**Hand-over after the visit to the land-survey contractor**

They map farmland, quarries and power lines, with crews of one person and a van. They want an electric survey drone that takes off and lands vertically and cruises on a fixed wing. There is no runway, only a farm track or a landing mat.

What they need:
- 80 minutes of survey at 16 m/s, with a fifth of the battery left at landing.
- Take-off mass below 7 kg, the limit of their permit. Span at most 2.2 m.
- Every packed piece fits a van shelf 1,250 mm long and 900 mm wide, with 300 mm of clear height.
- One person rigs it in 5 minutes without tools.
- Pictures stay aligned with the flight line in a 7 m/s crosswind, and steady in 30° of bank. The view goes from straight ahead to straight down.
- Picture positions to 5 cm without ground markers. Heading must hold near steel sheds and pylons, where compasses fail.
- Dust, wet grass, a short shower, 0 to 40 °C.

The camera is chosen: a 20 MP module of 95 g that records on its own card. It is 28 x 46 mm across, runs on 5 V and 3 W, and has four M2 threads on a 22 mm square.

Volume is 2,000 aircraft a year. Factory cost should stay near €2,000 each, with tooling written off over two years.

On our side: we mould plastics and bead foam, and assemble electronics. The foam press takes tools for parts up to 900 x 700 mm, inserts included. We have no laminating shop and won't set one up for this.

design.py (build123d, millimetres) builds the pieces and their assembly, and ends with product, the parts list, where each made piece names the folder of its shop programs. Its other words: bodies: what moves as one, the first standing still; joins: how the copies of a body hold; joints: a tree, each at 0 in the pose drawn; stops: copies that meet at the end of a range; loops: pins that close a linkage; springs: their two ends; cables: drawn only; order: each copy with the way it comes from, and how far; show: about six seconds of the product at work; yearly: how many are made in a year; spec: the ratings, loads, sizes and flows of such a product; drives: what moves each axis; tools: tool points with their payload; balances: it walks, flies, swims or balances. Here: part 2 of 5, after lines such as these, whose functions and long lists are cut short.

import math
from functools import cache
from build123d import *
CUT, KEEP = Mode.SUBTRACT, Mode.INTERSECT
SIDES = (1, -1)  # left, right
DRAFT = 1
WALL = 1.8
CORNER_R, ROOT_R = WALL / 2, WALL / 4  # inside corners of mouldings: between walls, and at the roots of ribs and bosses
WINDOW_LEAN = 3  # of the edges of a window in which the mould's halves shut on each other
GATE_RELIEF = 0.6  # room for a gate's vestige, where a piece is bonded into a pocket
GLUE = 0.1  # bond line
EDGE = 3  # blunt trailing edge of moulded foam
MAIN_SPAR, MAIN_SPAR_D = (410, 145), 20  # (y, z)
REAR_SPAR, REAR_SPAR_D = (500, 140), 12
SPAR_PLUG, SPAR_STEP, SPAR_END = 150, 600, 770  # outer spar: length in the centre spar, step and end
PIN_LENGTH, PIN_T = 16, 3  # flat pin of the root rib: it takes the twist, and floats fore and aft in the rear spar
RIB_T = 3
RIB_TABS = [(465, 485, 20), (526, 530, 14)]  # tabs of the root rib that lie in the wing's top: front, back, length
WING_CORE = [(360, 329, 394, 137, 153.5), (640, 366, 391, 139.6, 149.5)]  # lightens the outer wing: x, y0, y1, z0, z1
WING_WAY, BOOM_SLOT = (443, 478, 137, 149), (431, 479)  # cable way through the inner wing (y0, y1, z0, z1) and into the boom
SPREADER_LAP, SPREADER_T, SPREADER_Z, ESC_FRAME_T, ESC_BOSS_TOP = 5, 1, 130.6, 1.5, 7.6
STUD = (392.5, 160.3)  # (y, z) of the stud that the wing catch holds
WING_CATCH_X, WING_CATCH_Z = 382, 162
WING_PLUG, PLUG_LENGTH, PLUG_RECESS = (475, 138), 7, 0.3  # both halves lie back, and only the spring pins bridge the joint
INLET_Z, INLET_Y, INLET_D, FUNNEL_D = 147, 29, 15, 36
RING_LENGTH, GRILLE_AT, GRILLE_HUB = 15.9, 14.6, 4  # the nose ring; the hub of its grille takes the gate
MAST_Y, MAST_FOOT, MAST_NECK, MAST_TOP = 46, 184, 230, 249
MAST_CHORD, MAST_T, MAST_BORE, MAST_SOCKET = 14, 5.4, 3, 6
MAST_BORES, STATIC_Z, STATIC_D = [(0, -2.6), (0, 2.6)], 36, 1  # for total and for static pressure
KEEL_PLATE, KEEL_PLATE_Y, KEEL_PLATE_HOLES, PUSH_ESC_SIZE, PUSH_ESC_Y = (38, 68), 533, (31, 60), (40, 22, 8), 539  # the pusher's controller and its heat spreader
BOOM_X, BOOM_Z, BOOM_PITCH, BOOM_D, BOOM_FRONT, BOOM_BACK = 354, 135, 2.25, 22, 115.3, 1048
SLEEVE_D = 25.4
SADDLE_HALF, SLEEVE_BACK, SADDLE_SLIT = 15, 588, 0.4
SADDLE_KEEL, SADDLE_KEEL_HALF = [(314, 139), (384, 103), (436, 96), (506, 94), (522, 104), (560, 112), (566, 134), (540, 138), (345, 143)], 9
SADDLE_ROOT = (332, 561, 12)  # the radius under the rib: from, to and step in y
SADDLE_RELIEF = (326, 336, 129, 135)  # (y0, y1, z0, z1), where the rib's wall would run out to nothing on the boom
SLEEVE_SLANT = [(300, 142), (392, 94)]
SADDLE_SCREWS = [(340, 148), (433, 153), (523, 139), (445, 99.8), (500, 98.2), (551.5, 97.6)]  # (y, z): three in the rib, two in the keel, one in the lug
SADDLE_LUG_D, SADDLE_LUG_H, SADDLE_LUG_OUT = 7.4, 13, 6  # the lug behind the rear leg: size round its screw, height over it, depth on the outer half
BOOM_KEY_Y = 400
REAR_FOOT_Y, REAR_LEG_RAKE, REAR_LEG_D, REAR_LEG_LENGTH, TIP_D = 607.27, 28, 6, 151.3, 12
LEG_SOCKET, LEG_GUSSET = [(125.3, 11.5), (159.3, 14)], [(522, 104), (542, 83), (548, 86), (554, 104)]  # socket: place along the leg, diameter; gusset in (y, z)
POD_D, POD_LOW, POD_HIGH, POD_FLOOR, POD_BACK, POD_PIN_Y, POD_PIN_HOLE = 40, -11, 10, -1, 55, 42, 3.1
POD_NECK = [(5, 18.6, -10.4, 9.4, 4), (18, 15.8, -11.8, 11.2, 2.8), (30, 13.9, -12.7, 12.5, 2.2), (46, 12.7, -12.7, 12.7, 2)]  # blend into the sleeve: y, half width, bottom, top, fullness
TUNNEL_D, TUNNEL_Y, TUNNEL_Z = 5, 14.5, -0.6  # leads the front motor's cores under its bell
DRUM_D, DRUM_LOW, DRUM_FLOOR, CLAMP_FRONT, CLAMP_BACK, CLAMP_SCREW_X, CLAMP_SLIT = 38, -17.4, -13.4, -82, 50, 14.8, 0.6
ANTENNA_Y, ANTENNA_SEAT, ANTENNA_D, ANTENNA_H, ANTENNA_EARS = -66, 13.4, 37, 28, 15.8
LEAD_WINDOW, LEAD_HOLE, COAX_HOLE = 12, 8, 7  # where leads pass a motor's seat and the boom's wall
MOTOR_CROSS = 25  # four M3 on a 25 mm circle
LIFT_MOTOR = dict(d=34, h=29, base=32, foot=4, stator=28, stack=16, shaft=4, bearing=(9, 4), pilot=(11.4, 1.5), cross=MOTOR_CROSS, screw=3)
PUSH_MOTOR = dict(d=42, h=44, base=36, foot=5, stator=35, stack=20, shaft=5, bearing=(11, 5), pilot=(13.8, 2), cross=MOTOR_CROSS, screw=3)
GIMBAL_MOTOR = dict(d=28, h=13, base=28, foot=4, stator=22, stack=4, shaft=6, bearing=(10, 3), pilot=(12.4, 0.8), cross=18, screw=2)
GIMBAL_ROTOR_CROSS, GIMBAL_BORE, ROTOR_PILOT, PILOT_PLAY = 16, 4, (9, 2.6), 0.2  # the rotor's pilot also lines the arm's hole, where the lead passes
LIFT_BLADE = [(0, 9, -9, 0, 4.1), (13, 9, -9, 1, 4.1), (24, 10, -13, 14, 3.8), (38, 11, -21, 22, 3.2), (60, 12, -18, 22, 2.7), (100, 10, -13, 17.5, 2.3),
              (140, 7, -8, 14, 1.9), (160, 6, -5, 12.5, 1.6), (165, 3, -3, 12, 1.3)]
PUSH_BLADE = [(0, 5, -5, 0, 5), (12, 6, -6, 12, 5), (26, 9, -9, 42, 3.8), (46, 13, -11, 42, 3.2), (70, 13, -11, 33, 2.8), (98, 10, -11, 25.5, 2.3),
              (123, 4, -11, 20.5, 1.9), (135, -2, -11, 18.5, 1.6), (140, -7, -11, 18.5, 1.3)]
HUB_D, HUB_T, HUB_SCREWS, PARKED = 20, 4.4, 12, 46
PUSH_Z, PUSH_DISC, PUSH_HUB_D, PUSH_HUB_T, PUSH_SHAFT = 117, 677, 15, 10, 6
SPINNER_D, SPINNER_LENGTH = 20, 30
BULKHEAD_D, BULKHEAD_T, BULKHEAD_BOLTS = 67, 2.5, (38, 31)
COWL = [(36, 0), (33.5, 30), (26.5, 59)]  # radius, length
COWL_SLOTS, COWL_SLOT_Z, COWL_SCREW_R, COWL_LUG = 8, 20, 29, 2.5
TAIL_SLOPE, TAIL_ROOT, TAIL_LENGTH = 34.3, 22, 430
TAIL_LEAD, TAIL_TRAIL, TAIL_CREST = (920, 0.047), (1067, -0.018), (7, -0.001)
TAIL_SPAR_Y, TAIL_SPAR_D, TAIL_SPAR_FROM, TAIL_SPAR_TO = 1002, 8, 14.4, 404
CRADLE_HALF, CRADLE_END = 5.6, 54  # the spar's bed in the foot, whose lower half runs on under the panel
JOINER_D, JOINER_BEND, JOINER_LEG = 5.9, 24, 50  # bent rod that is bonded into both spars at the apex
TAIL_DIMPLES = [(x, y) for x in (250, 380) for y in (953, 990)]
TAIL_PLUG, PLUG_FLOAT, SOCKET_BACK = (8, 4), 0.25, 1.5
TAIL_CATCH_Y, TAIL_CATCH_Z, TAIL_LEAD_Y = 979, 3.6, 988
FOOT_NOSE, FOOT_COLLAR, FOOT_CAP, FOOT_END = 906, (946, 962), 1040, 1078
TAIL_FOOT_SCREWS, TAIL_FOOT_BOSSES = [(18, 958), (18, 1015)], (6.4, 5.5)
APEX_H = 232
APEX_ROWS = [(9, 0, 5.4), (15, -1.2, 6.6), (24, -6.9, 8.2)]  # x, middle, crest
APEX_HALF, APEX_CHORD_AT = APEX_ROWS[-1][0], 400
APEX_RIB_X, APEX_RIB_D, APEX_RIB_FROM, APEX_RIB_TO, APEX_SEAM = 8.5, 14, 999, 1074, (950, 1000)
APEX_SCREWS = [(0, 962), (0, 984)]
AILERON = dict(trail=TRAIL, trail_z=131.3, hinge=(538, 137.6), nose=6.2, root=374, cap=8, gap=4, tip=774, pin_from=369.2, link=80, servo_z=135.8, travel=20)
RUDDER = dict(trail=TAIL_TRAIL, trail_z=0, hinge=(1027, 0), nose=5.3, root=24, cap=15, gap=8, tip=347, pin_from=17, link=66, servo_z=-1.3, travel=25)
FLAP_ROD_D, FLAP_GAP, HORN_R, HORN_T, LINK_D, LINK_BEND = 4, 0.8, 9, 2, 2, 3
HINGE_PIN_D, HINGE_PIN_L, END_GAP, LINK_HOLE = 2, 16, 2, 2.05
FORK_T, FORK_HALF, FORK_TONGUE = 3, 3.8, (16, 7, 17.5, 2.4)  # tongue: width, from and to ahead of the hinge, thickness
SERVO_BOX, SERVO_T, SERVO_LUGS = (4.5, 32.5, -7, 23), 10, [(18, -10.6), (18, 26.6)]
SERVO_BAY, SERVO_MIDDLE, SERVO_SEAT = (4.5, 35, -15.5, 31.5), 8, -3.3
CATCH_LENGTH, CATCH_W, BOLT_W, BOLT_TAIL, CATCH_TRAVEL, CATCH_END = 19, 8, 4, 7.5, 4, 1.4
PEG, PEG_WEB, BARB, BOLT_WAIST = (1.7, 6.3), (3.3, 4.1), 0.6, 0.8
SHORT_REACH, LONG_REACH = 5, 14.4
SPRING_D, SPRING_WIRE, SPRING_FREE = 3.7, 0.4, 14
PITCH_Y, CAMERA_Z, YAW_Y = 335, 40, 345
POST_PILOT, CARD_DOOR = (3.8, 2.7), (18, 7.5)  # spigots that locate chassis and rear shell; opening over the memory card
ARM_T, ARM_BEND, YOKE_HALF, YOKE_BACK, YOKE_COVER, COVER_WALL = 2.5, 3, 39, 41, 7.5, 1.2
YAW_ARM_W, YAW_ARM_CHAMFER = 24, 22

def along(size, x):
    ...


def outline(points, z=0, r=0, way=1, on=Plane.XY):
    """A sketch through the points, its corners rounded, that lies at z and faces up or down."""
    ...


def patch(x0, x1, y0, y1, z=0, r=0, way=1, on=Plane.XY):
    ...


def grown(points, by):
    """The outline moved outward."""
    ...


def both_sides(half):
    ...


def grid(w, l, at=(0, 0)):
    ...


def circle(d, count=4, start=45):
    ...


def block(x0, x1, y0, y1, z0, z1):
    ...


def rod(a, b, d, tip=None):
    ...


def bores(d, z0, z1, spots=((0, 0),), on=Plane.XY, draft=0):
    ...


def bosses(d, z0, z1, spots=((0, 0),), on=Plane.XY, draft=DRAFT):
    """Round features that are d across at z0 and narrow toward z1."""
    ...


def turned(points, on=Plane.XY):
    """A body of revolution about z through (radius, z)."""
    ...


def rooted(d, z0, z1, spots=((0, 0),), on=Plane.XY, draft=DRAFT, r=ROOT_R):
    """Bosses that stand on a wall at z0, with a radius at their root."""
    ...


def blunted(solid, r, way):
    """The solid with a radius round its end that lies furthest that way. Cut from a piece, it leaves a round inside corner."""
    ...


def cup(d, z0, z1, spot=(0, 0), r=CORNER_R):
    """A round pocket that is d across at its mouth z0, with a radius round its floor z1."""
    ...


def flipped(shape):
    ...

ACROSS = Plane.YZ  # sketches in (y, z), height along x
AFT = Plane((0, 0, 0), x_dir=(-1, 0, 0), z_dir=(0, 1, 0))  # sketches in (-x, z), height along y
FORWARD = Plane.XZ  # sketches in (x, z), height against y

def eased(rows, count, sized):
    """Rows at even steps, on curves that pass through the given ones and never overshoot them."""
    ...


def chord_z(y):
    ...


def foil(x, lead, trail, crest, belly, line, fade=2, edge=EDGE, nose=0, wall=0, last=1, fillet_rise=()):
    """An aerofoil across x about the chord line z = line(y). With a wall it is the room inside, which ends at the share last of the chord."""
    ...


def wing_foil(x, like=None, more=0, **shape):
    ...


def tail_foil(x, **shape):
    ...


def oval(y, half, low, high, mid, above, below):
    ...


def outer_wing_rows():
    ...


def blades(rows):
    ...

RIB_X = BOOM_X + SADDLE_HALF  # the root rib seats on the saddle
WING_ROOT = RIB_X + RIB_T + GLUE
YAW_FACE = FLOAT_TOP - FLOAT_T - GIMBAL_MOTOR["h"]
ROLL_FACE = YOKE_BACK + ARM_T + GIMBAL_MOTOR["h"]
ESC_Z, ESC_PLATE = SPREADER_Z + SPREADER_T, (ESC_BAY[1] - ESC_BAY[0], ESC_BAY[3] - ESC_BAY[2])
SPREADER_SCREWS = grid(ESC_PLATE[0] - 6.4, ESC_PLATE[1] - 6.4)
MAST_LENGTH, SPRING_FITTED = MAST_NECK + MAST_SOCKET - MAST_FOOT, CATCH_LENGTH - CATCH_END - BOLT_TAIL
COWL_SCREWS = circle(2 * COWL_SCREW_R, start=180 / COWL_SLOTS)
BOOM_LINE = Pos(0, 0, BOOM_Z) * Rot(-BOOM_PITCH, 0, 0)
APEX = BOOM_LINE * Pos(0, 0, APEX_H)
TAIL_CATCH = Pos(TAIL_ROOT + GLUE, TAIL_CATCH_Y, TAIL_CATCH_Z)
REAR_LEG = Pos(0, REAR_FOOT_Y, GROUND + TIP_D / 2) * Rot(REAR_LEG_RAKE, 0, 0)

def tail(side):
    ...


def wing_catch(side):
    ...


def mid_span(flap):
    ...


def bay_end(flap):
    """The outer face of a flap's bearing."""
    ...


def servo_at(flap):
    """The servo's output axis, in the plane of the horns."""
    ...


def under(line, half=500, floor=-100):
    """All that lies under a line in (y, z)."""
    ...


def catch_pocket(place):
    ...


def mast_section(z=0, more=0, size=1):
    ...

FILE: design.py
def make_nose_ring():
    with BuildPart() as ring:
        add(bosses(INLET_D, 0, RING_LENGTH, draft=0.6))
        add(bosses(INLET_D - 2.4, 0, GRILLE_AT, draft=0.6), mode=CUT)
        extrude([patch(-8, 8, y - 1.3, y + 1.3, 10) & Pos(0, 0, 10) * Face(Wire.make_circle(5.7)) for y in (-3.9, 0, 3.9)], 8, mode=CUT)  # grille
        add(bores(GRILLE_HUB, GRILLE_AT, RING_LENGTH))
    return ring.part


def make_mast():
    with BuildPart() as stem:
        extrude(Face(mast_section()), MAST_LENGTH)
        add(bores(MAST_BORE, -1, 60, MAST_BORES) + bores(STATIC_D, -5, 5, [(MAST_BORES[1][1], STATIC_Z)], ACROSS), mode=CUT)
    return stem.part


PITOT_Z = MAST_SOCKET + 1.3  # the mouth lies on the chamber's floor and the hose ends above it, so rain runs back out


def make_mast_head():
    high = MAST_TOP - MAST_NECK
    with BuildPart() as head:
        rings = [(0, 1), (8, 0.97), (13, 0.93), (16.5, 0.8), (high, 0.4)]
        add(Solid.make_loft([mast_section(z, 1.6, size) for z, size in eased(rings, 12, (1,))]))
        add(Solid.make_loft([mast_section(0, 0.2), mast_section(MAST_SOCKET, 0.08)]), mode=CUT)
        divider = Solid.extrude_taper(patch(-5, 5, -0.55, 0.55, MAST_SOCKET), (0, 0, high), -DRAFT)  # shuts the static bore off from the pitot chamber
        add(Solid.make_loft([mast_section(MAST_SOCKET, -0.4), mast_section(high - 3, -0.9)]).cut(divider), mode=CUT)
        add(bores(2, 4, 12, [(0, PITOT_Z)], FORWARD), mode=CUT)  # pitot mouth
    return head.part


# ---------------------------------------------------------------- pusher
def make_bulkhead():
    with BuildPart() as plate:
        with BuildSketch():
            Circle(BULKHEAD_D / 2)
            Circle((PUSH_MOTOR["pilot"][0] + PILOT_PLAY) / 2, mode=CUT)
            with Locations(*circle(MOTOR_CROSS), *grid(*BULKHEAD_BOLTS)):
                Circle(1.6, mode=CUT)
            with Locations(*circle(MOTOR_CROSS + 1, start=0)):  # cooling air and the motor's leads
                Circle(4, mode=CUT)
            with Locations(*COWL_SCREWS):
                Circle(1.25, mode=CUT)
        extrude(amount=BULKHEAD_T)
    return plate.part


COWL_TURNS = [Rot(0, 0, 360 / COWL_SLOTS * (k + 0.5)) for k in range(COWL_SLOTS)]


def cowl_slots():
    return [at * Solid.extrude_taper(patch(25, COWL[0][0] + 1, -3.4, 3.4, COWL_SLOT_Z + 45, way=-1), (0, 0, -45), 0.6) for at in COWL_TURNS]


def cowl_lugs(down_to):
    """A lug with its rib lies under every other slot, through which the driver reaches its screw."""
    return [at * Solid.extrude_taper(patch(25, COWL[0][0] - 0.9, -3.4, 3.4, COWL_SLOT_Z + 45, way=-1), (0, 0, down_to - COWL_SLOT_Z - 45), 0.6) & block(-50, 50, -50, 50, 0, COWL_SLOT_Z) for at in COWL_TURNS[::2]]


def make_pusher_cowl():
    (r0, _), (r1, z1), (r2, z2) = COWL
    with BuildPart() as cowl:
        with BuildSketch(Plane.XZ):
            with BuildLine():
                ThreePointArc((r0, 0), (r1, z1), (r2, z2))
                Polyline((r2, z2), (10, z2), (10, z2 - WALL), (r2 - 1.3, z2 - WALL))
                ThreePointArc((r2 - 1.3, z2 - WALL), (r1 - WALL, z1), (r0 - WALL, 0))
                Line((r0 - WALL, 0), (r0, 0))
            make_face()
        revolve(axis=Axis.Z)
        add(cowl_lugs(BULKHEAD_T))
        extrude([at * patch(25, COWL_SCREW_R + 3, -3.5, 3.5, BULKHEAD_T + COWL_LUG) for at in COWL_TURNS[::2]], COWL_SLOT_Z - BULKHEAD_T - COWL_LUG, taper=-DRAFT, mode=CUT)
        add(cowl_slots(), mode=CUT)
        add(bores(2.7, 0, 10, COWL_SCREWS), mode=CUT)
    return cowl.part


PUSH_DOGS = [(-5.3, 0), (5.3, 0)]


def propeller_hub(d, t):
    r = d / 2 - t / 2 * math.tan(math.radians(DRAFT))
    return turned([(0, -t / 2), (r, -t / 2), (d / 2, 0), (r, t / 2), (0, t / 2)], Plane.XY.rotated((0, 0, 90)))


def make_pusher_propeller():
    with BuildPart() as propeller:
        add(blades(PUSH_BLADE))
        add(propeller_hub(PUSH_HUB_D, PUSH_HUB_T))
        add(bores(PUSH_SHAFT + 0.1, -10, 10), mode=CUT)
        add(bores(1.6, PUSH_HUB_T / 2, 1, PUSH_DOGS), mode=CUT)  # for the motor's drive pins
    return propeller.part


SPINNER_COLLAR, SPINNER_TIP, SPINNER_THREAD, SPINNER_PILOT, TOMMY_Z, TOMMY_D, LOCK_Z = 7, 6, 12, 15, 21, 2.5, 3.5


def make_spinner():
    with BuildPart() as nut:
        with BuildSketch(Plane.XZ):
            with BuildLine():
                Polyline((0, SPINNER_LENGTH), (0, 0), (SPINNER_D / 2, 0), (SPINNER_D / 2, SPINNER_COLLAR), (SPINNER_TIP, SPINNER_LENGTH - SPINNER_TIP))
                RadiusArc((SPINNER_TIP, SPINNER_LENGTH - SPINNER_TIP), (0, SPINNER_LENGTH), -SPINNER_TIP)
            make_face()
        revolve(axis=Axis.Z)
        add(turned([(0, 0), (PUSH_SHAFT / 2, 0), (PUSH_SHAFT / 2, SPINNER_THREAD), (2.5, SPINNER_THREAD), (2.5, SPINNER_PILOT), (0, SPINNER_PILOT + 1.5)]), mode=CUT)
        add(bores(TOMMY_D, -12, 12, [(0, TOMMY_Z)], ACROSS), mode=CUT)  # for a tommy bar
        add(bores(3, 0, 12, [(0, LOCK_Z)], ACROSS), mode=CUT)  # for the locking screw
    return nut.part


# ---------------------------------------------------------------- booms
def on_boom(y):
    return (BOOM_LINE * Pos(0, y, 0)).position


def plug_window(more, x0, x1):
    return block(x0, x1, WING_PLUG[0] - 5 - more, WING_PLUG[0] + 5 + more, WING_PLUG[1] - 2.5 - more, WING_PLUG[1] + 2.5 + more)


def boom_bed():
    return rod(on_boom(250), on_boom(650), BOOM_D)


def rear_leg_bed():
    return REAR_LEG * bosses(REAR_LEG_D + GLUE, REAR_LEG_LENGTH, 30, draft=-0.55)[0]


def leg_socket():
    """A closed socket with its gusset, all on the inner half of the saddle."""
    (mouth, small), (top, large) = LEG_SOCKET
    joint = -SADDLE_SLIT / 2
    socket = (REAR_LEG * rod((joint, 0, mouth), (joint, 0, top), small, large)).fuse(Solid.extrude_taper(outline(LEG_GUSSET, joint, 0, -1, ACROSS), (-3, 0, 0), 4))
    return socket.cut(BOOM_LINE * Pos(0, 0, -BOOM_D / 2 - 0.5) * Rot(0, 2 * DRAFT, 0) * block(-20, 20, 500, 600, 0, 20), REAR_LEG * rod((0, 0, mouth), (0, 0, mouth + 0.6), REAR_LEG_D + 1.8, REAR_LEG_D))


def leg_window():
    """Where the outer half clears the socket."""
    y = REAR_FOOT_Y - REAR_LEG_LENGTH * math.sin(math.radians(REAR_LEG_RAKE)) - 1
    return ACROSS * Solid.extrude_taper(patch(y - 9.8, y + 9.8, 95, 108, -1), (0, 0, 7.5), WINDOW_LEAN)


def plug_pocket(more, x0, x1):
    """Round the wing's socket; it narrows toward the boom."""
    (y, z), w, h = WING_PLUG, 5 + more, 2.5 + more
    return Solid.extrude_taper(patch(y - w, y + w, z - h, z + h, x0, way=-1, on=ACROSS), (x1 - x0, 0, 0), 0.55)


def nut_pocket(across, x):
    return outline([(STUD[0] + y, STUD[1] + z) for y, z in circle(across / math.cos(math.pi / 6), 6, 0)], x, way=-1, on=ACROSS)


def saddle_root(rib, way):
    """The radius in which the rib's underside meets keel and sleeve. It lies a little into them."""
    sections = []
    for y in range(*SADDLE_ROOT):
        x = SADDLE_KEEL_HALF + CORNER_R
        z = min(at.Z for at, _ in rib.find_intersection_points(Axis((way * (x + 1.5 * CORNER_R), y, 0), (0, 0, 1)))) - CORNER_R
        above, sleeve = z - on_boom(y).Z, SLEEVE_D / 2 + CORNER_R
        x, span = (math.sqrt(sleeve ** 2 - above ** 2), 90 + math.degrees(math.asin(above / sleeve))) if math.hypot(x, above) < sleeve else (x, 90)
        corners = [(1.07, 0), (1.07, 0.5), (1.07, 1), (1.7, 1), (3.6, 0.5), (1.7, 0)]  # radii from the centre, share of the arc
        points = [Vector(way * x, y, z) + Vector(0, 0, k * CORNER_R).rotate(Axis.Y, -way * share * span) for k, share in corners]
        sections.append(Wire([Edge.make_three_point_arc(*points[:3]), *Wire.make_polygon([*points[2:], points[0]], close=False).edges()]))
    return Solid.make_loft(sections)


def keel_roots(way):
    """The radii in which the keel's side meets the sleeve. They lie a little into both."""
    r, half = SLEEVE_D / 2 - 0.04, SADDLE_KEEL_HALF - 0.04
    with BuildSketch() as section:
        Circle(r)
        Rectangle(2 * half, 2 * r - 3)
        fillet([at for at in section.vertices() if abs(math.hypot(at.X, at.Y) - r) < 0.01 and abs(abs(at.X) - half) < 0.01], 1.5 * WALL)
    side = Solid.extrude(outline(grown(SADDLE_KEEL, -1), way * (half - 1), on=ACROSS), (3 * way, 0, 0))
    return BOOM_LINE * AFT.location * Solid.extrude(Pos(0, 0, 300) * section.sketch.face(), (0, 0, 280)) & side


def saddle_lug(way):
    """Under the sleeve. Its screw ties both halves together, so that the rear leg's side load goes into the boom."""
    (y, z), r = SADDLE_SCREWS[-1], SADDLE_LUG_D / 2
    side = patch(y - r, y + r, z - r, z + SADDLE_LUG_H, 0, r - 0.3, way, ACROSS)
    return Solid.extrude_taper(side, (SADDLE_LUG_OUT if way > 0 else -SADDLE_KEEL_HALF, 0, 0), DRAFT)


def saddle_holes(way, spots, reach):
    return bosses(4.9, reach, 2.2, spots, ACROSS) + bores(2.4, 0, 3, spots, ACROSS) if way > 0 else bores(1.75, 0, -7.9, spots, ACROSS)


def saddle_half(way):
    """The outer (way 1) or inner half of the left saddle, about the boom's upright plane."""
    root, like, deep, roots = BOOM_X - SADDLE_HALF, BOOM_X + way * SADDLE_HALF, way * (SADDLE_HALF - WALL), keel_roots(way)
    with BuildPart() as half:
        add(rod(on_boom(290), on_boom(SLEEVE_BACK), SLEEVE_D))
        add(under([(280, SLEEVE_SLANT[0][1]), *SLEEVE_SLANT], 20, 60), mode=CUT)
        add(block(0, -way * 20, 250, 650, 50, 200), mode=CUT)
        rib = Solid.make_loft([wing_foil(0, root, 0.6), wing_foil(way * SADDLE_HALF, like, 0.1)], ruled=True)
        add(rib)
        extrude(outline(SADDLE_KEEL, 0, 4, way, ACROSS), SADDLE_KEEL_HALF, taper=4)
        add(roots)
        add(saddle_root(rib, way))
        rib_room = Solid.make_loft([wing_foil(0, root, 0.6, wall=WALL, last=0.965), wing_foil(deep, like, 0.1, wall=WALL, last=0.955)], ruled=True)
        keel_room = Solid.extrude_taper(outline(grown(SADDLE_KEEL, -WALL), 0, 2.2, way, ACROSS), (way * (SADDLE_KEEL_HALF - WALL), 0, 0), 4)
        for room in (rib_room, keel_room):
            add(blunted(room, CORNER_R, (way, 0, 0)), mode=CUT)
        extrude(patch(*SADDLE_RELIEF, 0, way=way, on=ACROSS), 5.5, taper=DRAFT, mode=CUT)
        for spot, d in ((MAIN_SPAR, MAIN_SPAR_D), (REAR_SPAR, REAR_SPAR_D)):  # sleeves on the spars
            add(rooted(d + 3.6, deep, 0, [spot], ACROSS, 0.6))
            add(bosses(d + GLUE + 0.3, 0, deep if way > 0 else -SADDLE_HALF, [spot], ACROSS, 0.55), mode=CUT)
            if way > 0:  # the spar's shoulder, and a lead-in for what the wing pushes into it
                add([*bores(d - 1.7, 0, SADDLE_HALF, [spot], ACROSS), rod((SADDLE_HALF - 0.8, *spot), (SADDLE_HALF, *spot), d - 1.7, d - 0.1)], mode=CUT)
        for spots, reach in ((SADDLE_SCREWS[:3], SADDLE_HALF), (SADDLE_SCREWS[3:5], SADDLE_KEEL_HALF)):
            d = 7.4 if way > 0 else 5.2
            add(rooted(d, deep, 0, spots, ACROSS) if reach == SADDLE_HALF else bosses(d, way * (reach - 1), 0, spots, ACROSS))
            add(saddle_holes(way, spots, reach), mode=CUT)
        add(saddle_lug(way))
        add(block(-SADDLE_SLIT / 2, SADDLE_SLIT / 2, 250, 650, 50, 200), mode=CUT)  # the screws draw both halves onto the boom
        if way > 0:
            floor = SADDLE_HALF - PLUG_RECESS - PLUG_LENGTH
            add(plug_pocket(1.7, deep + 0.5, floor - 1.2))  # backs the wing's socket
            extrude(nut_pocket(8.6, deep + 0.5), 3.3)  # holds the stud's nut
            extrude(nut_pocket(5.6, deep), 3, mode=CUT)
            add([plug_pocket(0.12, SADDLE_HALF, floor), plug_window(-1, 0, floor), *bores(3.1, 5, 20, [STUD], ACROSS)], mode=CUT)
            add([boom_bed(), leg_window()], mode=CUT)
        else:
            add(leg_socket())
            add([boom_bed(), rear_leg_bed()], mode=CUT)
            add(rod(on_boom(BOOM_KEY_Y) - (BOOM_D / 2 + 0.8, 0, 0), on_boom(BOOM_KEY_Y) - (BOOM_D / 2 - 1.6, 0, 0), 3.9))  # keys the boom
            extrude(patch(*WING_WAY, -20, 3, on=ACROSS), 10, mode=CUT)
        add(saddle_holes(way, SADDLE_SCREWS[5:], SADDLE_LUG_OUT), mode=CUT)
    return half.part


@cache
def make_saddle_outer_left():
    return saddle_half(1)


@cache
def make_saddle_inner_left():
    return saddle_half(-1)


def make_saddle_outer_right():
    return flipped(make_saddle_outer_left())


def make_saddle_inner_right():
    return flipped(make_saddle_inner_left())


def pod_cup():
    return turned([(0, POD_LOW), (POD_D / 2 - 0.6, POD_LOW), (POD_D / 2, 0), (POD_D / 2 - 0.4, POD_HIGH), (0, POD_HIGH)])


def pod_socket(reach=POD_BACK):
    """The boom's seat and the way of the motor's leads."""
    seat = rod((0, 10, 0), (0, reach, 0), BOOM_D + GLUE, BOOM_D + GLUE + 0.018 * (reach - 10)).cut(*bores(POD_D, -20, 20))
    return seat.fuse(rod((0, TUNNEL_Y, TUNNEL_Z), (0, POD_D / 2 + 2, TUNNEL_Z), TUNNEL_D))


def motor_seat_holes(z0, z1, windows=SIDES):
    return bores(3.2, z0, z1, circle(MOTOR_CROSS)) + bores(LIFT_MOTOR["pilot"][0] + 0.1, z0, z1) + bores(6.5, z0, z1, [(0, s * LEAD_WINDOW) for s in windows])


def make_front_pod():
    with BuildPart() as housing:
        add([pod_cup(), rod((0, 11, 0), (0, POD_BACK, 0), SLEEVE_D + 0.6)])
        add(Solid.make_loft([oval(y, half, low, high, 0, full, full) for y, half, low, high, full in eased(POD_NECK, 7, (1,))]))
        add([cup(POD_D - 3.4, 14, POD_FLOOR), cup(POD_D - 3.8, -14, POD_FLOOR - 2)], mode=CUT)
        add(rod((0, TUNNEL_Y, TUNNEL_Z), (0, POD_D / 2 - 1, TUNNEL_Z), TUNNEL_D + 2))
        add([pod_socket(), block(-TUNNEL_D / 2, TUNNEL_D / 2, LEAD_WINDOW - 3, TUNNEL_Y, POD_FLOOR - 3, POD_FLOOR + 1)], mode=CUT)
        add(motor_seat_holes(POD_FLOOR - 3, POD_FLOOR + 1, [-1]) + bores(POD_PIN_HOLE, -15, 15, [(0, POD_PIN_Y)]), mode=CUT)
    return housing.part


CLAMP_SCREWS, ANTENNA_SCREWS = [(s * CLAMP_SCREW_X, 0) for s in SIDES], [(s * ANTENNA_EARS, ANTENNA_Y) for s in SIDES]


def clamp_bed():
    return rod((0, CLAMP_FRONT - 40, 0), (0, CLAMP_BACK + 40, 0), BOOM_D)


def clamp_sleeve(way):
    return rod((0, CLAMP_FRONT, 0), (0, CLAMP_BACK, 0), SLEEVE_D) & block(-20, 20, CLAMP_FRONT, CLAMP_BACK, 0, way * 20)


def clamp_slit():
    return block(-30, 30, CLAMP_FRONT - 1, CLAMP_BACK + 1, -CLAMP_SLIT / 2, CLAMP_SLIT / 2)


def make_rear_pod_lower():
    with BuildPart() as lower:
        add(clamp_sleeve(-1))
        add(bosses(DRUM_D, 0, DRUM_LOW) + bosses(8.4, 0, -3, ANTENNA_SCREWS))
        add([cup(DRUM_D - 3.6, 0, DRUM_FLOOR + 2.2), cup(DRUM_D - 3, DRUM_LOW, DRUM_FLOOR)], mode=CUT)
        add(bosses(5.6, DRUM_FLOOR + 2, 0, CLAMP_SCREWS))
        add(clamp_bed(), mode=CUT)
        add(clamp_slit(), mode=CUT)
        add(bores(1.75, 0, -8, CLAMP_SCREWS) + bores(2.7, 1, -3, ANTENNA_SCREWS) + motor_seat_holes(DRUM_FLOOR - 1, -9), mode=CUT)
        add(bosses(LEAD_HOLE - 0.1, DRUM_FLOOR, -9.2, [(0, -LEAD_WINDOW)], draft=0.6))  # keys the pod to the boom, and keeps the leads off its edge
        add(bosses(5.6, DRUM_FLOOR, -9, [(0, -LEAD_WINDOW)], draft=0.6), mode=CUT)
    return lower.part


def make_rear_pod_upper():
    with BuildPart() as upper:
        add(clamp_sleeve(1))
        add(bosses(DRUM_D, 0, 4) + bosses(8.4, 0, ANTENNA_SEAT, ANTENNA_SCREWS))
        extrude([patch(-12.5, 12.5, y - 14, y + 14, 0, 2.5) for y in (0, ANTENNA_Y)], ANTENNA_SEAT, taper=DRAFT)
        add(cup(DRUM_D - 3.6, 0, 2.2), mode=CUT)
        rooms = [Solid.extrude_taper(patch(-10.6, 10.6, y - 12.2, y + 12.2, 0, 1.5), (0, 0, ANTENNA_SEAT - 1.7), DRAFT) for y in (0, ANTENNA_Y)]
        add([blunted(room, CORNER_R, (0, 0, 1)) for room in rooms], mode=CUT)
        add(bosses(5.6, 2.4, 0, CLAMP_SCREWS))
        add(clamp_bed(), mode=CUT)
        add(clamp_slit(), mode=CUT)
        add(bosses(COAX_HOLE - 0.1, ANTENNA_SEAT - 1, 9.2, [(0, ANTENNA_Y)], draft=0.6))  # second key, round the antenna's lead
        add(bores(2.4, 0, 4, CLAMP_SCREWS) + bosses(2.95, 0, ANTENNA_SEAT, ANTENNA_SCREWS, draft=0.55) + bosses(4.4, ANTENNA_SEAT, 9, [(0, ANTENNA_Y)], draft=0.6), mode=CUT)
    return upper.part

@cache
def make_lift_propeller_ccw():
    with BuildPart() as propeller:
        add(blades(LIFT_BLADE))
        add(propeller_hub(HUB_D, HUB_T))
        add(bores(LIFT_MOTOR["shaft"] + 0.1, -5, 5) + bores(3.2, -5, 5, circle(HUB_SCREWS, 2, 0)), mode=CUT)
    return propeller.part


def make_lift_propeller_cw():
    return flipped(make_lift_propeller_ccw())


def make_rear_foot():
    with BuildPart() as tip:
        with BuildSketch(Plane.XZ):
            with BuildLine():
                RadiusArc((0, -TIP_D / 2), (TIP_D / 2, 0), -TIP_D / 2)
                Polyline((TIP_D / 2, 0), (TIP_D / 2 - 0.7, 11), (REAR_LEG_D / 2 + 1, 16), (REAR_LEG_D / 2, 16), (REAR_LEG_D / 2, 0), (0, 0), (0, -TIP_D / 2))
            make_face()
        revolve(axis=Axis.Z)
    return tip.part


# ---------------------------------------------------------------- flaps and their drives
def flap_section(flap, x, wall=0, like=None, share=1):
    (y, z), r = flap["hinge"], flap["nose"] - wall
    end = Vector(x, y + share * (along(flap["trail"], like or x) - y), z + share * (flap["trail_z"] - z))
    half = Vector(0, 0, r + share * (EDGE / 2 - flap["nose"]))
    top, bottom = Vector(x, y, z + r), Vector(x, y, z - r)
    return Face(Wire([Edge.make_three_point_arc(top, (x, y - r, z), bottom), Edge.make_line(bottom, end - half), Edge.make_line(end - half, end + half), Edge.make_line(end + half, top)]))


def flap_rod(flap):
    return bores(FLAP_ROD_D, flap["root"], flap["tip"], [flap["hinge"]], ACROSS)[0]


def cove(flap, x0):
    """The cut-out in which a flap's round nose turns."""
    (y, z), r, x1 = flap["hinge"], flap["nose"] + FLAP_GAP, bay_end(flap) + GLUE
    return bores(2 * r, x0, x1, [(y, z)], ACROSS)[0].fuse(block(x0, x1, y - 0.72 * r, y + 120, z - 14, z + 14))


def fork_pocket(flap):
    (y, z), x, (wide, _, deep, t) = flap["hinge"], mid_span(flap), FORK_TONGUE
    mouth = patch(-x - wide / 2 - 0.25, -x + wide / 2 + 0.25, z - t / 2 - 0.25, z + t / 2 + 0.25, y, way=-1, on=AFT)
    return Solid.extrude_taper(mouth, (0, -deep, 0), 0.55)


def flap_body(flap):
    (y, z), x = flap["hinge"], mid_span(flap)
    with BuildPart() as surface:
        loft([flap_section(flap, flap["root"] + flap["cap"] + GLUE), flap_section(flap, flap["tip"])], ruled=True)
        add(flap_rod(flap), mode=CUT)
        extrude([patch(x - FORK_T / 2 - 0.25, x + FORK_T / 2 + 0.25, y - 10, y + FORK_HALF + 1.4, z, way=way) for way in (1, -1)], 8, taper=-0.6, mode=CUT)  # for the fork
    return surface.part


def flap_horn(flap):
    """The cap on a flap's root, with the arm for the pushrod."""
    (y, z), x0, x1 = flap["hinge"], flap["root"], flap["root"] + flap["cap"]
    lean, step = 0.02 * flap["cap"], y + 18
    with BuildPart() as horn:
        loft([flap_section(flap, x1), flap_section(flap, x0, lean)], ruled=True)
        add(Solid.extrude_taper(patch(step, y + 70, z - 15, z + 15, x0, on=ACROSS), (flap["gap"], 0, 0), DRAFT), mode=CUT)
        room = Solid.make_loft([flap_section(flap, x0, 1.1 + lean, share=0.72).outer_wire(), flap_section(flap, x1 - HORN_T, 1.1 + 1.7 * lean, share=0.7).outer_wire()], ruled=True)
        for y0, y1 in ((y + FLAP_ROD_D / 2 + 1.6, step - 1.2), (step + 1.2, y + 60)):
            pocket = (room & Solid.extrude_taper(patch(y0, y1, z - 15, z + 15, x0, on=ACROSS), (flap["cap"], 0, 0), DRAFT)).solid()
            add(pocket.fillet(ROOT_R, [edge for edge in pocket.edges() if edge.center().X > x0 + 1]), mode=CUT)
        extrude(outline([(y - 4, z), (y - 2.6, z - HORN_R), (y + 2.6, z - HORN_R), (y + 4, z)], x1 - HORN_T, on=ACROSS), HORN_T)
        add(bores(5.2, x1 - HORN_T, x1, [(y, z - HORN_R)], ACROSS))
        add(bosses(FLAP_ROD_D + 0.04, x1, x0, [(y, z)], ACROSS, -0.6) + bores(LINK_HOLE, x0, x1, [(y, z - HORN_R)], ACROSS), mode=CUT)
    return horn.part


def flap_bearing(flap):
    with BuildPart() as plate:
        extrude(flap_section(flap, 0, -0.6, flap["tip"]), RIB_T, dir=(1, 0, 0))
        add(bores(HINGE_PIN_D + GLUE, -1, RIB_T + 1, [flap["hinge"]], ACROSS), mode=CUT)
        add(block(-1, RIB_T + 1, 0, flap["hinge"][0] - flap["nose"] - 0.6 + GATE_RELIEF, -200, 200), mode=CUT)
    return plate.part


def make_hinge_fork():
    """Drawn about the hinge; the flap's rod is pushed into it from behind."""
    (wide, start, deep, t), r = FORK_TONGUE, FLAP_ROD_D / 2 + 0.1
    jaw = [(-start - 1, t / 2), (-5.6, t / 2), (-3, FORK_HALF), (1.6, FORK_HALF), (2.6, r + 0.8), (1.4, r), (0, r)]
    with BuildPart() as fork:
        extrude(outline([*jaw, *((y, -z) for y, z in jaw[::-1])], -FORK_T / 2, on=ACROSS), FORK_T)
        add(bores(2 * r, -FORK_T, FORK_T, on=ACROSS), mode=CUT)
        extrude([patch(-deep, -start, -t / 2, t / 2, 0, way=way, on=ACROSS) for way in (1, -1)], wide / 2, taper=0.6)
    return fork.part


@cache
def make_aileron_left():
    return flap_body(AILERON)


def make_aileron_right():
    return flipped(make_aileron_left())


def make_ruddervator():
    return flap_body(RUDDER)


def make_aileron_horn_left():
    return flap_horn(AILERON)


def make_aileron_horn_right():
    return flipped(flap_horn(AILERON))


def make_ruddervator_horn_right():
    return flap_horn(RUDDER)


def make_ruddervator_horn_left():
    return flipped(flap_horn(RUDDER))


def make_aileron_bearing():
    return flap_bearing(AILERON)


def make_ruddervator_bearing():
    return flap_bearing(RUDDER)


LINK_OFFSET, LINK_LEG = LINK_BEND + 0.1, 4.2


def pushrod(flap):
    half = flap["link"] / 2
    with BuildPart() as wire:
        with BuildLine() as path:
            FilletPolyline((LINK_LEG, -half), (-LINK_OFFSET, -half), (-LINK_OFFSET, half), (LINK_LEG, half), radius=LINK_BEND)
        with BuildSketch(Plane((LINK_LEG, -half, 0), z_dir=(-1, 0, 0))):
            Circle(LINK_D / 2)
        sweep(path=path.line)
    return wire.part


def make_aileron_pushrod():
    return pushrod(AILERON)


def make_ruddervator_pushrod():
    return pushrod(RUDDER)


def servo_pocket(flap):
    x0, x1, y0, y1 = SERVO_BAY
    return [Pos(servo_at(flap)) * part for part in (block(x0 - GLUE, x1 + GLUE, y0 - GLUE, y1 + GLUE, -20, SERVO_T / 2 + GLUE), block(-2, x0, -7, 7, -20, SERVO_T / 2 + GLUE))]


BAY_HALF, LUG_SPOTS = SERVO_BAY[3] - SERVO_MIDDLE, [(x, y - SERVO_MIDDLE) for x, y in SERVO_LUGS]


def make_servo_frame():
    x0, x1, low = SERVO_BAY[0] + GATE_RELIEF, SERVO_BAY[1], -SERVO_T / 2 - 0.1
    with BuildPart() as frame:
        extrude(patch(x0, x1, -BAY_HALF, BAY_HALF, low, 1), 2.6 - low, taper=0.6)
        room = Solid.extrude_taper(patch(0, x1 - 1.5, 1.4 - BAY_HALF, BAY_HALF - 1.4, low, 1), (0, 0, 1 - low), 0.6)
        add(blunted(room, 0.7, (0, 0, 1)), mode=CUT)
        extrude(patch(0, SERVO_BOX[1] + 0.3, SERVO_BOX[2] - SERVO_MIDDLE - 0.2, SERVO_BOX[3] - SERVO_MIDDLE + 0.2), 5, mode=CUT)
        add(bosses(6, 1, SERVO_T / 2, LUG_SPOTS))
        add(bores(3, 0, SERVO_T, LUG_SPOTS), mode=CUT)  # for M2 heat-set inserts
    return frame.part


def make_servo_cover():
    low = -SERVO_T / 2 - 1.3
    with BuildPart() as cover:
        extrude(patch(SERVO_BAY[0], SERVO_BAY[1], -BAY_HALF, BAY_HALF, low, 1), 1.2)
        add(bosses(6.6, low + 1.2, -1, LUG_SPOTS))
        add(bosses(4.5, low, SERVO_SEAT, LUG_SPOTS) + bores(2.4, low, 0, LUG_SPOTS), mode=CUT)
    return cover.part


# ---------------------------------------------------------------- outer wing
OUTER_SPAR_D, TIP_SPAR_D, PIN_D = MAIN_SPAR_D - 2.1, 14, REAR_SPAR_D - 2.15
STUD_POCKET = (STUD[0] - 6.6, STUD[0] + 4.5, STUD[1] - 3.5)


def outer_spar(wall=0):
    return turned([(0, RIB_X - SPAR_PLUG), (OUTER_SPAR_D / 2 - wall, RIB_X - SPAR_PLUG), (OUTER_SPAR_D / 2 - wall, SPAR_STEP - 20), (TIP_SPAR_D / 2 - wall, SPAR_STEP),
                   (TIP_SPAR_D / 2 - wall, SPAR_END), (0, SPAR_END)], Plane((0, *MAIN_SPAR), z_dir=(1, 0, 0)))


def wing_root_cores():
    """What a slide forms from the root: the room ahead of the spar, and the way of the servo's lead."""
    return [Solid.make_loft([patch(*sides, x, 4, on=ACROSS).outer_wire() for x, *sides in WING_CORE], ruled=True), plug_window(0.7, WING_CORE[0][0], servo_at(AILERON).X + SERVO_BAY[0])]


def rib_tabs(bed=False):
    """The root rib's tabs, half sunk in the wing's top, or their beds in the foam."""
    section, tabs = wing_foil(WING_ROOT).edges()[0], []
    for y0, y1, length in RIB_TABS:
        z0, z1 = (max(spot.Z for spot in section.intersect(Plane((0, y, 0), z_dir=(0, 1, 0)))) for y in (y0, y1))
        corners = [(y0, z0 - 1.3), (y1, z1 - 1.3), (y1, z1 + 0.7), (y0, z0 + 0.7)]
        if bed:
            tabs.append(Solid.extrude(outline(grown([*corners[:2], (y1, z1 + 3), (y0, z0 + 3)], GLUE), RIB_X, on=ACROSS), (RIB_T + length + GLUE, 0, 0)))
        else:
            tabs.append(Solid.extrude_taper(outline(corners, RIB_X, on=ACROSS), (RIB_T + length, 0, 0), 0.55))
    return tabs


@cache
def make_wing_left():
    with BuildPart() as wing:
        add(Solid.make_loft([foil(x, lead, trail, crest, belly, lambda y: chord_z(y) - droop) for x, lead, trail, crest, belly, droop in outer_wing_rows()]))
        add([cove(AILERON, BOOM_X), fork_pocket(AILERON)], mode=CUT)
        add([outer_spar(), *wing_root_cores(), *rib_tabs(bed=True)], mode=CUT)
        add(servo_pocket(AILERON), mode=CUT)
        add([catch_pocket(wing_catch(1)), block(BOOM_X, WING_CATCH_X + 8.5, *STUD_POCKET, 180)], mode=CUT)
    return wing.part


def make_wing_right():
    return flipped(make_wing_left())


@cache
def make_root_rib_left():
    x0, x1 = RIB_X, RIB_X + RIB_T
    with BuildPart() as rib:
        add(Solid.make_loft([wing_foil(x0, x1), wing_foil(x1)], ruled=True))
        extrude(patch(STUD[0] - 1.3, STUD_POCKET[1] - 0.2, STUD[1] + 3.3, STUD[1] + 4.9, x1, on=ACROSS), WING_CATCH_X + 8.3 - x1, taper=0.6)  # roofs the stud's pocket
        add(rib_tabs())
        pin = turned([(0, 0), (PIN_D / 2, 0), (PIN_D / 2 - 0.14, PIN_LENGTH - 2), (PIN_D / 2 - 2, PIN_LENGTH), (0, PIN_LENGTH)], Plane((x0, *REAR_SPAR), z_dir=(-1, 0, 0)))
        add(pin & Solid.extrude_taper(patch(REAR_SPAR[0] - PIN_T / 2, REAR_SPAR[0] + PIN_T / 2, 130, 150, x0, way=-1, on=ACROSS), (-PIN_LENGTH, 0, 0), DRAFT))
        for spot, d in ((MAIN_SPAR, OUTER_SPAR_D + GLUE), (STUD, 6.3), (AILERON["hinge"], HINGE_PIN_D + GLUE)):
            add(bores(d, x0 - 1, x1, [spot], ACROSS), mode=CUT)
        add(plug_window(0.05, x0 - 1, x1 + 1), mode=CUT)
        extrude([patch(330, 380, 138, 154, x0 - 1, 6, on=ACROSS), patch(430, 460, 136, 154, x0 - 1, 6, on=ACROSS)], RIB_T + 2, mode=CUT)
    return rib.part


def make_root_rib_right():
    return flipped(make_root_rib_left())


STUD_D, STUD_NECK, STUD_THREAD, STUD_RELIEF = 6, 3, 7, (2.3, 1.5)
STUD_GROOVE = (WING_CATCH_X - RIB_X - BOLT_W / 2 - 0.6, WING_CATCH_X - RIB_X + BOLT_W / 2 + 0.1)
STUD_LENGTH, STUD_LEAD, STUD_NOSE = STUD_GROOVE[1] + 4.9, 2.5, 3.6
STUD_KEY, STUD_KEY_DEPTH, STUD_DRILL_DEPTH = 2, 2, 3  # hexagon socket in its nose


def make_wing_stud():
    with BuildPart() as stud:
        with BuildSketch(Plane.XZ):
            Polygon((0, -STUD_THREAD), (1.1, -STUD_THREAD), (1.5, 0.4 - STUD_THREAD), (1.5, -STUD_RELIEF[1]), (STUD_RELIEF[0] / 2, -STUD_RELIEF[1]), (STUD_RELIEF[0] / 2, 0), (STUD_D / 2, 0),
                    (STUD_D / 2, STUD_GROOVE[0]), (STUD_NECK / 2, STUD_GROOVE[0]), (STUD_NECK / 2, STUD_GROOVE[1]), (STUD_D / 2, STUD_GROOVE[1]),
                    (STUD_D / 2, STUD_LENGTH - STUD_LEAD), (STUD_NOSE / 2, STUD_LENGTH), (STUD_KEY / 2, STUD_LENGTH),
                    (STUD_KEY / 2, STUD_LENGTH - STUD_DRILL_DEPTH), (0, STUD_LENGTH - STUD_DRILL_DEPTH - 0.3 * STUD_KEY), align=None)
        revolve(axis=Axis.Z)
        with BuildSketch(Plane.XY.offset(STUD_LENGTH)):
            RegularPolygon(STUD_KEY / 2 + 0.02, 6, major_radius=False)
        extrude(amount=-STUD_KEY_DEPTH, mode=CUT)
    return stud.part


def spreader(size, holes):
    with BuildPart() as plate:
        with BuildSketch():
            RectangleRounded(*size, 4)
            with Locations(*holes):
                Circle(1.3, mode=CUT)
        extrude(amount=SPREADER_T)
    return plate.part


def make_heat_spreader():
    return spreader([side + 2 * SPREADER_LAP - 0.6 for side in ESC_PLATE], SPREADER_SCREWS)


def make_belly_spreader():
    return spreader(KEEL_PLATE, grid(*KEEL_PLATE_HOLES))


def make_controller_frame():
    """Bonded under the inner wing; the heat spreader is screwed to it with both speed controllers."""
    w, l = (side / 2 for side in ESC_PLATE)
    with BuildPart() as frame:
        with BuildSketch():
            RectangleRounded(2 * (w + SPREADER_LAP), 2 * (l + SPREADER_LAP), 4)
            add(outline(both_sides([(w - 12, -l), (w, 12 - l), (w, l - 12), (w - 12, l)]), r=2), mode=CUT)
        extrude(amount=ESC_FRAME_T)
        add(bosses(5, ESC_FRAME_T, ESC_BOSS_TOP, SPREADER_SCREWS))
        add(bores(1.75, 0, ESC_BOSS_TOP - 1.3, SPREADER_SCREWS), mode=CUT)  # blind, so that a boss's top can take the gate
    return frame.part


# ---------------------------------------------------------------- catches
def bolt_bore(start=0):
    mouth = BOLT_W / 2 + 0.27 - 0.009 * start
    return Solid.extrude_taper(patch(-mouth, mouth, -mouth, mouth, start, CORNER_R + mouth - BOLT_W / 2, on=ACROSS), (CATCH_LENGTH - CATCH_END - start, 0, 0), 0.52)


def make_catch_housing():
    with BuildPart() as housing:
        extrude([patch(0, CATCH_LENGTH, -CATCH_W / 2, CATCH_W / 2, 0, 0.5, way) for way in (1, -1)], CATCH_W / 2, taper=DRAFT)
        add(bolt_bore(), mode=CUT)
        extrude(patch(PEG[0] - BARB - 0.05, PEG[1] + CATCH_TRAVEL, -1.3, 1.3), CATCH_W, mode=CUT)  # its ends stop the button
    return housing.part


def bolt(reach):
    r = BOLT_W / 2
    with BuildPart() as slider:
        extrude(outline([(-reach, r), (-reach, 0.8), (2.8 - reach, -r), (BOLT_TAIL, -r), (BOLT_TAIL, r)], way=1), r)
        extrude(outline([(-reach, r), (-reach, 0.8), (2.8 - reach, -r), (BOLT_TAIL, -r), (BOLT_TAIL, r)], way=-1), r)
        extrude(patch(-r, r, -r, r, -reach, CORNER_R, on=ACROSS), reach + BOLT_TAIL, mode=KEEP)  # its edges run in the bore's round corners
        extrude([patch(x0, x1, -1.1, 1.1, -r) for x0, x1 in ((PEG[0] - 0.15, PEG_WEB[0]), (PEG_WEB[1], PEG[1] + 0.05))], BOLT_W, mode=CUT)
        add([block(PEG[0] - BARB - 0.2, PEG[0], -1.1, 1.1, way * BOLT_WAIST, way * r) for way in (1, -1)], mode=CUT)  # the button's barb catches here, either way up
    return slider.part


def make_short_bolt():
    return bolt(SHORT_REACH)


def make_long_bolt():
    return bolt(LONG_REACH)


def make_catch_button():
    """Its two prongs snap into the bolt: the thin one has the barb, and the thick one takes the thumb's force both ways."""
    (front, back), low, root, tip, hook = PEG, CATCH_W / 2 + 0.15, 3, 0.15 - BOLT_W / 2, -BOLT_WAIST - 0.1
    ribs = [spot for x in (8, 5, 2) for spot in ((x + 0.7, low + 1.6), (x + 0.45, low + 2.2), (x - 0.45, low + 2.2), (x - 0.7, low + 1.6))]
    with BuildPart() as button:
        for way in (1, -1):
            add(Solid.make_loft([outline(grown([(-0.5, low), (10.5, low), (10.4, low + 1.6), *ribs, (-0.4, low + 1.6)], -0.011 * y), way * y, on=FORWARD).outer_wire() for y in (0, 8)], ruled=True))
        extrude(outline(both_sides([(4, -8), (6, -6), (6, 6), (4, 8)])).moved(Pos(5, 0)), 10, mode=KEEP)
        extrude(outline([(front - BARB - 0.05, low + 0.5), (front - BARB - 0.05, root), (front, root), (front, hook), (front - BARB, hook), (front - BARB, hook - 0.2), (front + 0.1, tip),
                         (front + 0.8, tip), (front + 0.8, root), (PEG_WEB[1] + 0.05, root), (PEG_WEB[1] + 0.05, tip + 0.4), (PEG_WEB[1] + 0.35, tip), (back - 0.3, tip), (back, tip + 0.4), (back, low + 0.5)], -1.05, on=FORWARD), 2.1)
    return button.part


def make_catch_spring():
    with BuildPart() as spring:
        with BuildSketch():
            Circle(SPRING_D / 2)
            Circle(SPRING_D / 2 - SPRING_WIRE, mode=CUT)
        extrude(amount=SPRING_FITTED)
    return spring.part


# ---------------------------------------------------------------- tail
DUCT_X, FOOT_BORE, STOP_T = BOOM_D / 2 + 2, BOOM_D + 0.2, 1.9
CRADLE = (TAIL_SPAR_Y - CRADLE_HALF, TAIL_SPAR_Y + CRADLE_HALF)
JOINER_KNEE = BOOM_X - APEX_H / math.tan(math.radians(TAIL_SLOPE))


def tail_spar(d=TAIL_SPAR_D):
    return bores(d, TAIL_SPAR_FROM, TAIL_SPAR_TO, [(TAIL_SPAR_Y, 0)], ACROSS)[0]


def tail_lead_way(start):
    return bores(4.5, start, servo_at(RUDDER).X + SERVO_BAY[0] + 1, [(TAIL_LEAD_Y, 0)], ACROSS)[0]


@cache
def make_tail_panel_right():
    with BuildPart() as panel:
        add(Solid.make_loft([tail_foil(TAIL_ROOT + GLUE), tail_foil(TAIL_LENGTH)], ruled=True))
        add(tail(-1).inverse() * APEX * block(-APEX_HALF - GLUE, 100, 800, 1200, -100, 100), mode=CUT)
        add([cove(RUDDER, 0), fork_pocket(RUDDER)], mode=CUT)
        add([tail_spar(), tail_lead_way(0)], mode=CUT)
        extrude(patch(0, CRADLE_END + GLUE, CRADLE[0] - GLUE, CRADLE[1] + GLUE, way=-1), 10, taper=-0.6, mode=CUT)
        add([hole.cut(Pos(0, 0, 0.6) * Solid.make_loft([tail_foil(x) for x in (200, TAIL_LENGTH)], ruled=True)) for hole in bores(7, -4, -10, TAIL_DIMPLES)], mode=CUT)
        add(servo_pocket(RUDDER), mode=CUT)
        add(catch_pocket(TAIL_CATCH), mode=CUT)
    return panel.part


def make_tail_panel_left():
    return flipped(make_tail_panel_right())


def foot_notches():
    """Beds of spar and hinge pin, and the way of the servo's lead."""
    return [*bores(TAIL_SPAR_D + GLUE, TAIL_SPAR_FROM - 0.5, CRADLE_END + 1, [(TAIL_SPAR_Y, 0)], ACROSS), *bores(HINGE_PIN_D + GLUE, RUDDER["pin_from"], TAIL_ROOT + 1, [RUDDER["hinge"]], ACROSS),
            *bores(4, TAIL_ROOT - 3, TAIL_ROOT + 1, [(TAIL_LEAD_Y, 0)], ACROSS)]


def bolt_notch(reach=TAIL_ROOT + 1):
    return Solid.extrude_taper(patch(5, reach, TAIL_CATCH_Y - BOLT_W / 2 - 0.3, TAIL_CATCH_Y + BOLT_W / 2 + 0.3), (0, 0, TAIL_CATCH_Z + BOLT_W / 2 + 0.2), DRAFT)


def tail_foot(way):
    """The upper (way 1) or lower half of the right socket, which slides over the boom's end."""
    crown = FOOT_END - SLEEVE_D / 2
    with BuildPart() as foot:
        add([rod((0, FOOT_NOSE, 0), (0, crown, 0), SLEEVE_D), Pos(0, crown, 0) * Rot(90, 0, 0) * Solid.make_sphere(SLEEVE_D / 2)])
        add(Solid.make_loft([tail_foil(4), tail_foil(CRADLE_END + 1)], ruled=True))
        fillet(foot.edges(Select.NEW), 0.8)
        add(rod((DUCT_X - 0.5, TAIL_SPAR_Y, 0), (DUCT_X - 0.5, crown - 2, 0), 7))
        tongue = [(TAIL_ROOT, CRADLE[0]), (CRADLE_END, CRADLE[0]), (CRADLE_END, CRADLE[1]), (TAIL_ROOT, CRADLE[1])] if way < 0 else []
        extrude(outline([(-20, 900), (TAIL_ROOT, 900), *tongue, (TAIL_ROOT, 1100), (-20, 1100)], way=way), 20, taper=0.6, mode=KEEP)
        room = Solid.make_loft([tail_foil(x, wall=1.3, last=0.88) for x in (6, TAIL_ROOT)], ruled=True) & Solid.extrude_taper(patch(7, TAIL_ROOT - 1.6, 900, 1100, way=way), (0, 0, way * 10), DRAFT)
        add(room.solid().fillet(0.7, room.faces().sort_by(Axis.X)[-1].edges().filter_by(GeomType.BSPLINE)), mode=CUT)
        add([bosses(7.2 if way < 0 else 5.2, way * high, 0, [spot])[0] for spot, high in zip(TAIL_FOOT_SCREWS, TAIL_FOOT_BOSSES)])
        for x0, (y0, y1), high in ((TAIL_SPAR_FROM, CRADLE, 6.2), (RUDDER["pin_from"] - 1, (RUDDER["hinge"][0] - 2.4, RUDDER["hinge"][0] + 2.4), 4.6)):
            extrude(patch(x0, TAIL_ROOT - 1, y0, y1, way * high, way=-way), high, taper=0.6)
        stop = Solid.extrude_taper(patch(-13, 13, BOOM_BACK, BOOM_BACK + STOP_T, way * 12, way=-way), (0, 0, -way * 24), 0.8)  # ends the boom's travel and holds the plug
        bore, behind_stop = rod((0, FOOT_NOSE - 1, 0), (0, crown, 0), FOOT_BORE).cut(stop).solids().sort_by(Axis.Y)
        add([bore, blunted(behind_stop, 0.8, (0, -1, 0))], mode=CUT)
        w, h = (side / 2 + PLUG_FLOAT for side in TAIL_PLUG)
        add([Pos(0, crown, 0) * Rot(90, 0, 0) * Solid.make_sphere(FOOT_BORE / 2), block(-w, w, BOOM_BACK - 1, BOOM_BACK + 3, -h, h)], mode=CUT)
        add([rod((0, y, 0), (0, y + 2, 0), FOOT_BORE + 1.4, FOOT_BORE - 0.1) & block(0, side * 20, y, y + 2, -20, 20) for y, side in ((FOOT_NOSE, 1), (FOOT_COLLAR[0], -1), (FOOT_CAP, -1))], mode=CUT)  # lead-ins
        add(block(9, DUCT_X + 1.4, BOOM_BACK - 8, BOOM_BACK + 11, -1.7, 1.7), mode=CUT)  # way of the servo lead
        add([block(-20, 0, FOOT_NOSE - 1, FOOT_COLLAR[0], -20, 20), block(-20, 0, FOOT_COLLAR[1], FOOT_CAP, -20, 20)], mode=CUT)
        add(foot_notches(), mode=CUT)
        if way > 0:
            add([bolt_notch(), *bores(1.75, 0, 5.1, TAIL_FOOT_SCREWS)], mode=CUT)
        else:
            add(bosses(4.7, -10, -1.9, TAIL_FOOT_SCREWS) + bores(2.4, 0, -3, TAIL_FOOT_SCREWS), mode=CUT)
    return foot.part


@cache
def make_tail_foot_upper_right():
    return tail_foot(1)


@cache
def make_tail_foot_lower_right():
    return tail_foot(-1)


def make_tail_foot_upper_left():
    return flipped(make_tail_foot_upper_right())


def make_tail_foot_lower_left():
    return flipped(make_tail_foot_lower_right())


def apex_rows(inset=0):
    (x1, z1, c1), (x2, z2, c2) = APEX_ROWS[-2:]
    share = 1 - inset / (x2 - x1)
    half = [*APEX_ROWS[:-1], (x2 - inset, z1 + share * (z2 - z1), c1 + share * (c2 - c1))]
    return [(-x, z, crest) for x, z, crest in half[::-1]] + half


def apex_side(way):
    """All that lies above (way 1) or below the joint of the apex fitting."""
    line = [(x, z) for x, z, _ in apex_rows(-60)]
    return Solid.extrude(outline([*line, (line[-1][0], way * 90), (line[0][0], way * 90)], -1200, on=FORWARD), (0, -400, 0))


def joiner(d):
    """The rod that runs from one spar into the other, about the apex."""
    slope, x = math.radians(TAIL_SLOPE), JOINER_KNEE
    end = Vector(x + JOINER_LEG * math.cos(slope), TAIL_SPAR_Y, -JOINER_LEG * math.sin(slope))
    with BuildPart() as bar:
        with BuildLine() as path:
            FilletPolyline((-end.X, end.Y, end.Z), (-x, TAIL_SPAR_Y, 0), (x, TAIL_SPAR_Y, 0), end, radius=JOINER_BEND)
        with BuildSketch(Plane(path.line @ 0, z_dir=path.line % 0)):
            Circle(d / 2)
        sweep(path=path.line)
    return bar.part


def make_apex_joiner():
    return joiner(JOINER_D)


def apex_beds():
    """The spars' beds end upright, so that both halves leave their moulds."""
    end = (APEX.inverse() * tail(1) * Pos(-TAIL_SPAR_TO - GLUE, 0, -TAIL_SPAR_D / 2)).position.X
    spars = [APEX.inverse() * tail(s) * rod((-s * (TAIL_SPAR_TO + 10), TAIL_SPAR_Y, 0), (-s * 350, TAIL_SPAR_Y, 0), TAIL_SPAR_D + GLUE) & block(s * end, s * 90, *CRADLE, -60, 20) for s in SIDES]
    return [joiner(JOINER_D + GLUE), *spars]


def apex_rib(side):
    r, length = APEX_RIB_D / 2, APEX_RIB_TO - APEX_RIB_FROM
    nose = [(r * math.sin(a), -2 * r * math.cos(a)) for a in (k * math.pi / 8 for k in range(5))]
    with BuildPart() as rib:
        with BuildSketch():
            with BuildLine():
                Spline(*nose, tangents=((1, 0), (0, 1)))
                Spline(nose[-1], (0.88 * r, length / 4), (0.69 * r, length / 2), (2, length))
                Polyline((2, length), (0, length), nose[0])
            make_face()
        revolve(axis=Axis.Y)
    return Pos(side * APEX_RIB_X, APEX_RIB_FROM, 0) * rib.part


def apex_half(way):
    chord = along(TAIL_LEAD, APEX_CHORD_AT), along(TAIL_TRAIL, APEX_CHORD_AT)
    skin, room = (Solid.make_loft([foil(x, *chord, crest, crest, lambda y: z, fade=1, **shape) for x, z, crest in apex_rows(inset)], ruled=True)
                  for inset, shape in ((0, {}), (1.6, dict(wall=1.4, last=0.85))))
    with BuildPart() as half:
        add([skin, *map(apex_rib, SIDES)])
        if way > 0:
            add(Pos(0, 0, 0.4) * skin & block(-0.6, 0.6, *APEX_SEAM, 0, 10))
        rib = Solid.extrude_taper(patch(-30, 30, *CRADLE, way * 16, way=-way), (0, 0, -way * 32), 0.6)  # in which the joiner lies
        for pocket in room.cut(rib, block(-30, 30, chord[0], chord[0] + 6, -30, 30)).solids():
            walls = [face for face in pocket.faces() if abs(face.normal_at().Z) < 0.02]
            add(pocket.fillet(0.7, ShapeList(walls).edges()), mode=CUT)
        add(apex_side(way), mode=KEEP)
        ends = [(APEX_HALF - 0.015 * rise, APEX_ROWS[-1][1] + way * rise) for rise in (-15, 15)]
        extrude(outline(both_sides(ends), -1200, on=FORWARD), 400, mode=KEEP)  # draft
        add(bosses(7.2 if way < 0 else 5.2, way * 4.6, -0.6, APEX_SCREWS))
        add(apex_beds(), mode=CUT)
        add(bores(1.75, -1, 4.6, APEX_SCREWS) if way > 0 else bosses(4.7, -10, -2.5, APEX_SCREWS) + bores(2.4, 0, -3, APEX_SCREWS), mode=CUT)
    return half.part


def make_apex_upper():
    return apex_half(1)


def make_apex_lower():
    return apex_half(-1)


# ---------------------------------------------------------------- gimbal
YAW_AT = (0, YAW_Y - PITCH_Y)
ARM_TOP, ARM_BACK = YAW_FACE - CAMERA_Z, ROLL_FACE + ARM_T
ARM_PATH = [(ARM_BACK, 0), (ARM_BACK, ARM_TOP - YAW_ARM_CHAMFER), (ARM_BACK - YAW_ARM_CHAMFER, ARM_TOP), (YAW_AT[1], ARM_TOP)]
YOKE_OUT, YOKE_STEP, YOKE_SCREW_Y, YOKE_WAY_Y, ARM_SCREW = YOKE_HALF + ARM_T, -16, 20, 29, (6, 21)
STATOR_HOLES, ROTOR_HOLES = circle(GIMBAL_MOTOR["cross"]), circle(GIMBAL_ROTOR_CROSS)
STATOR_SEAT, ROTOR_SEAT, POST_HOLE = GIMBAL_MOTOR["pilot"][0] + PILOT_PLAY, ROTOR_PILOT[0] + PILOT_PLAY, POST_PILOT[0] + PILOT_PLAY
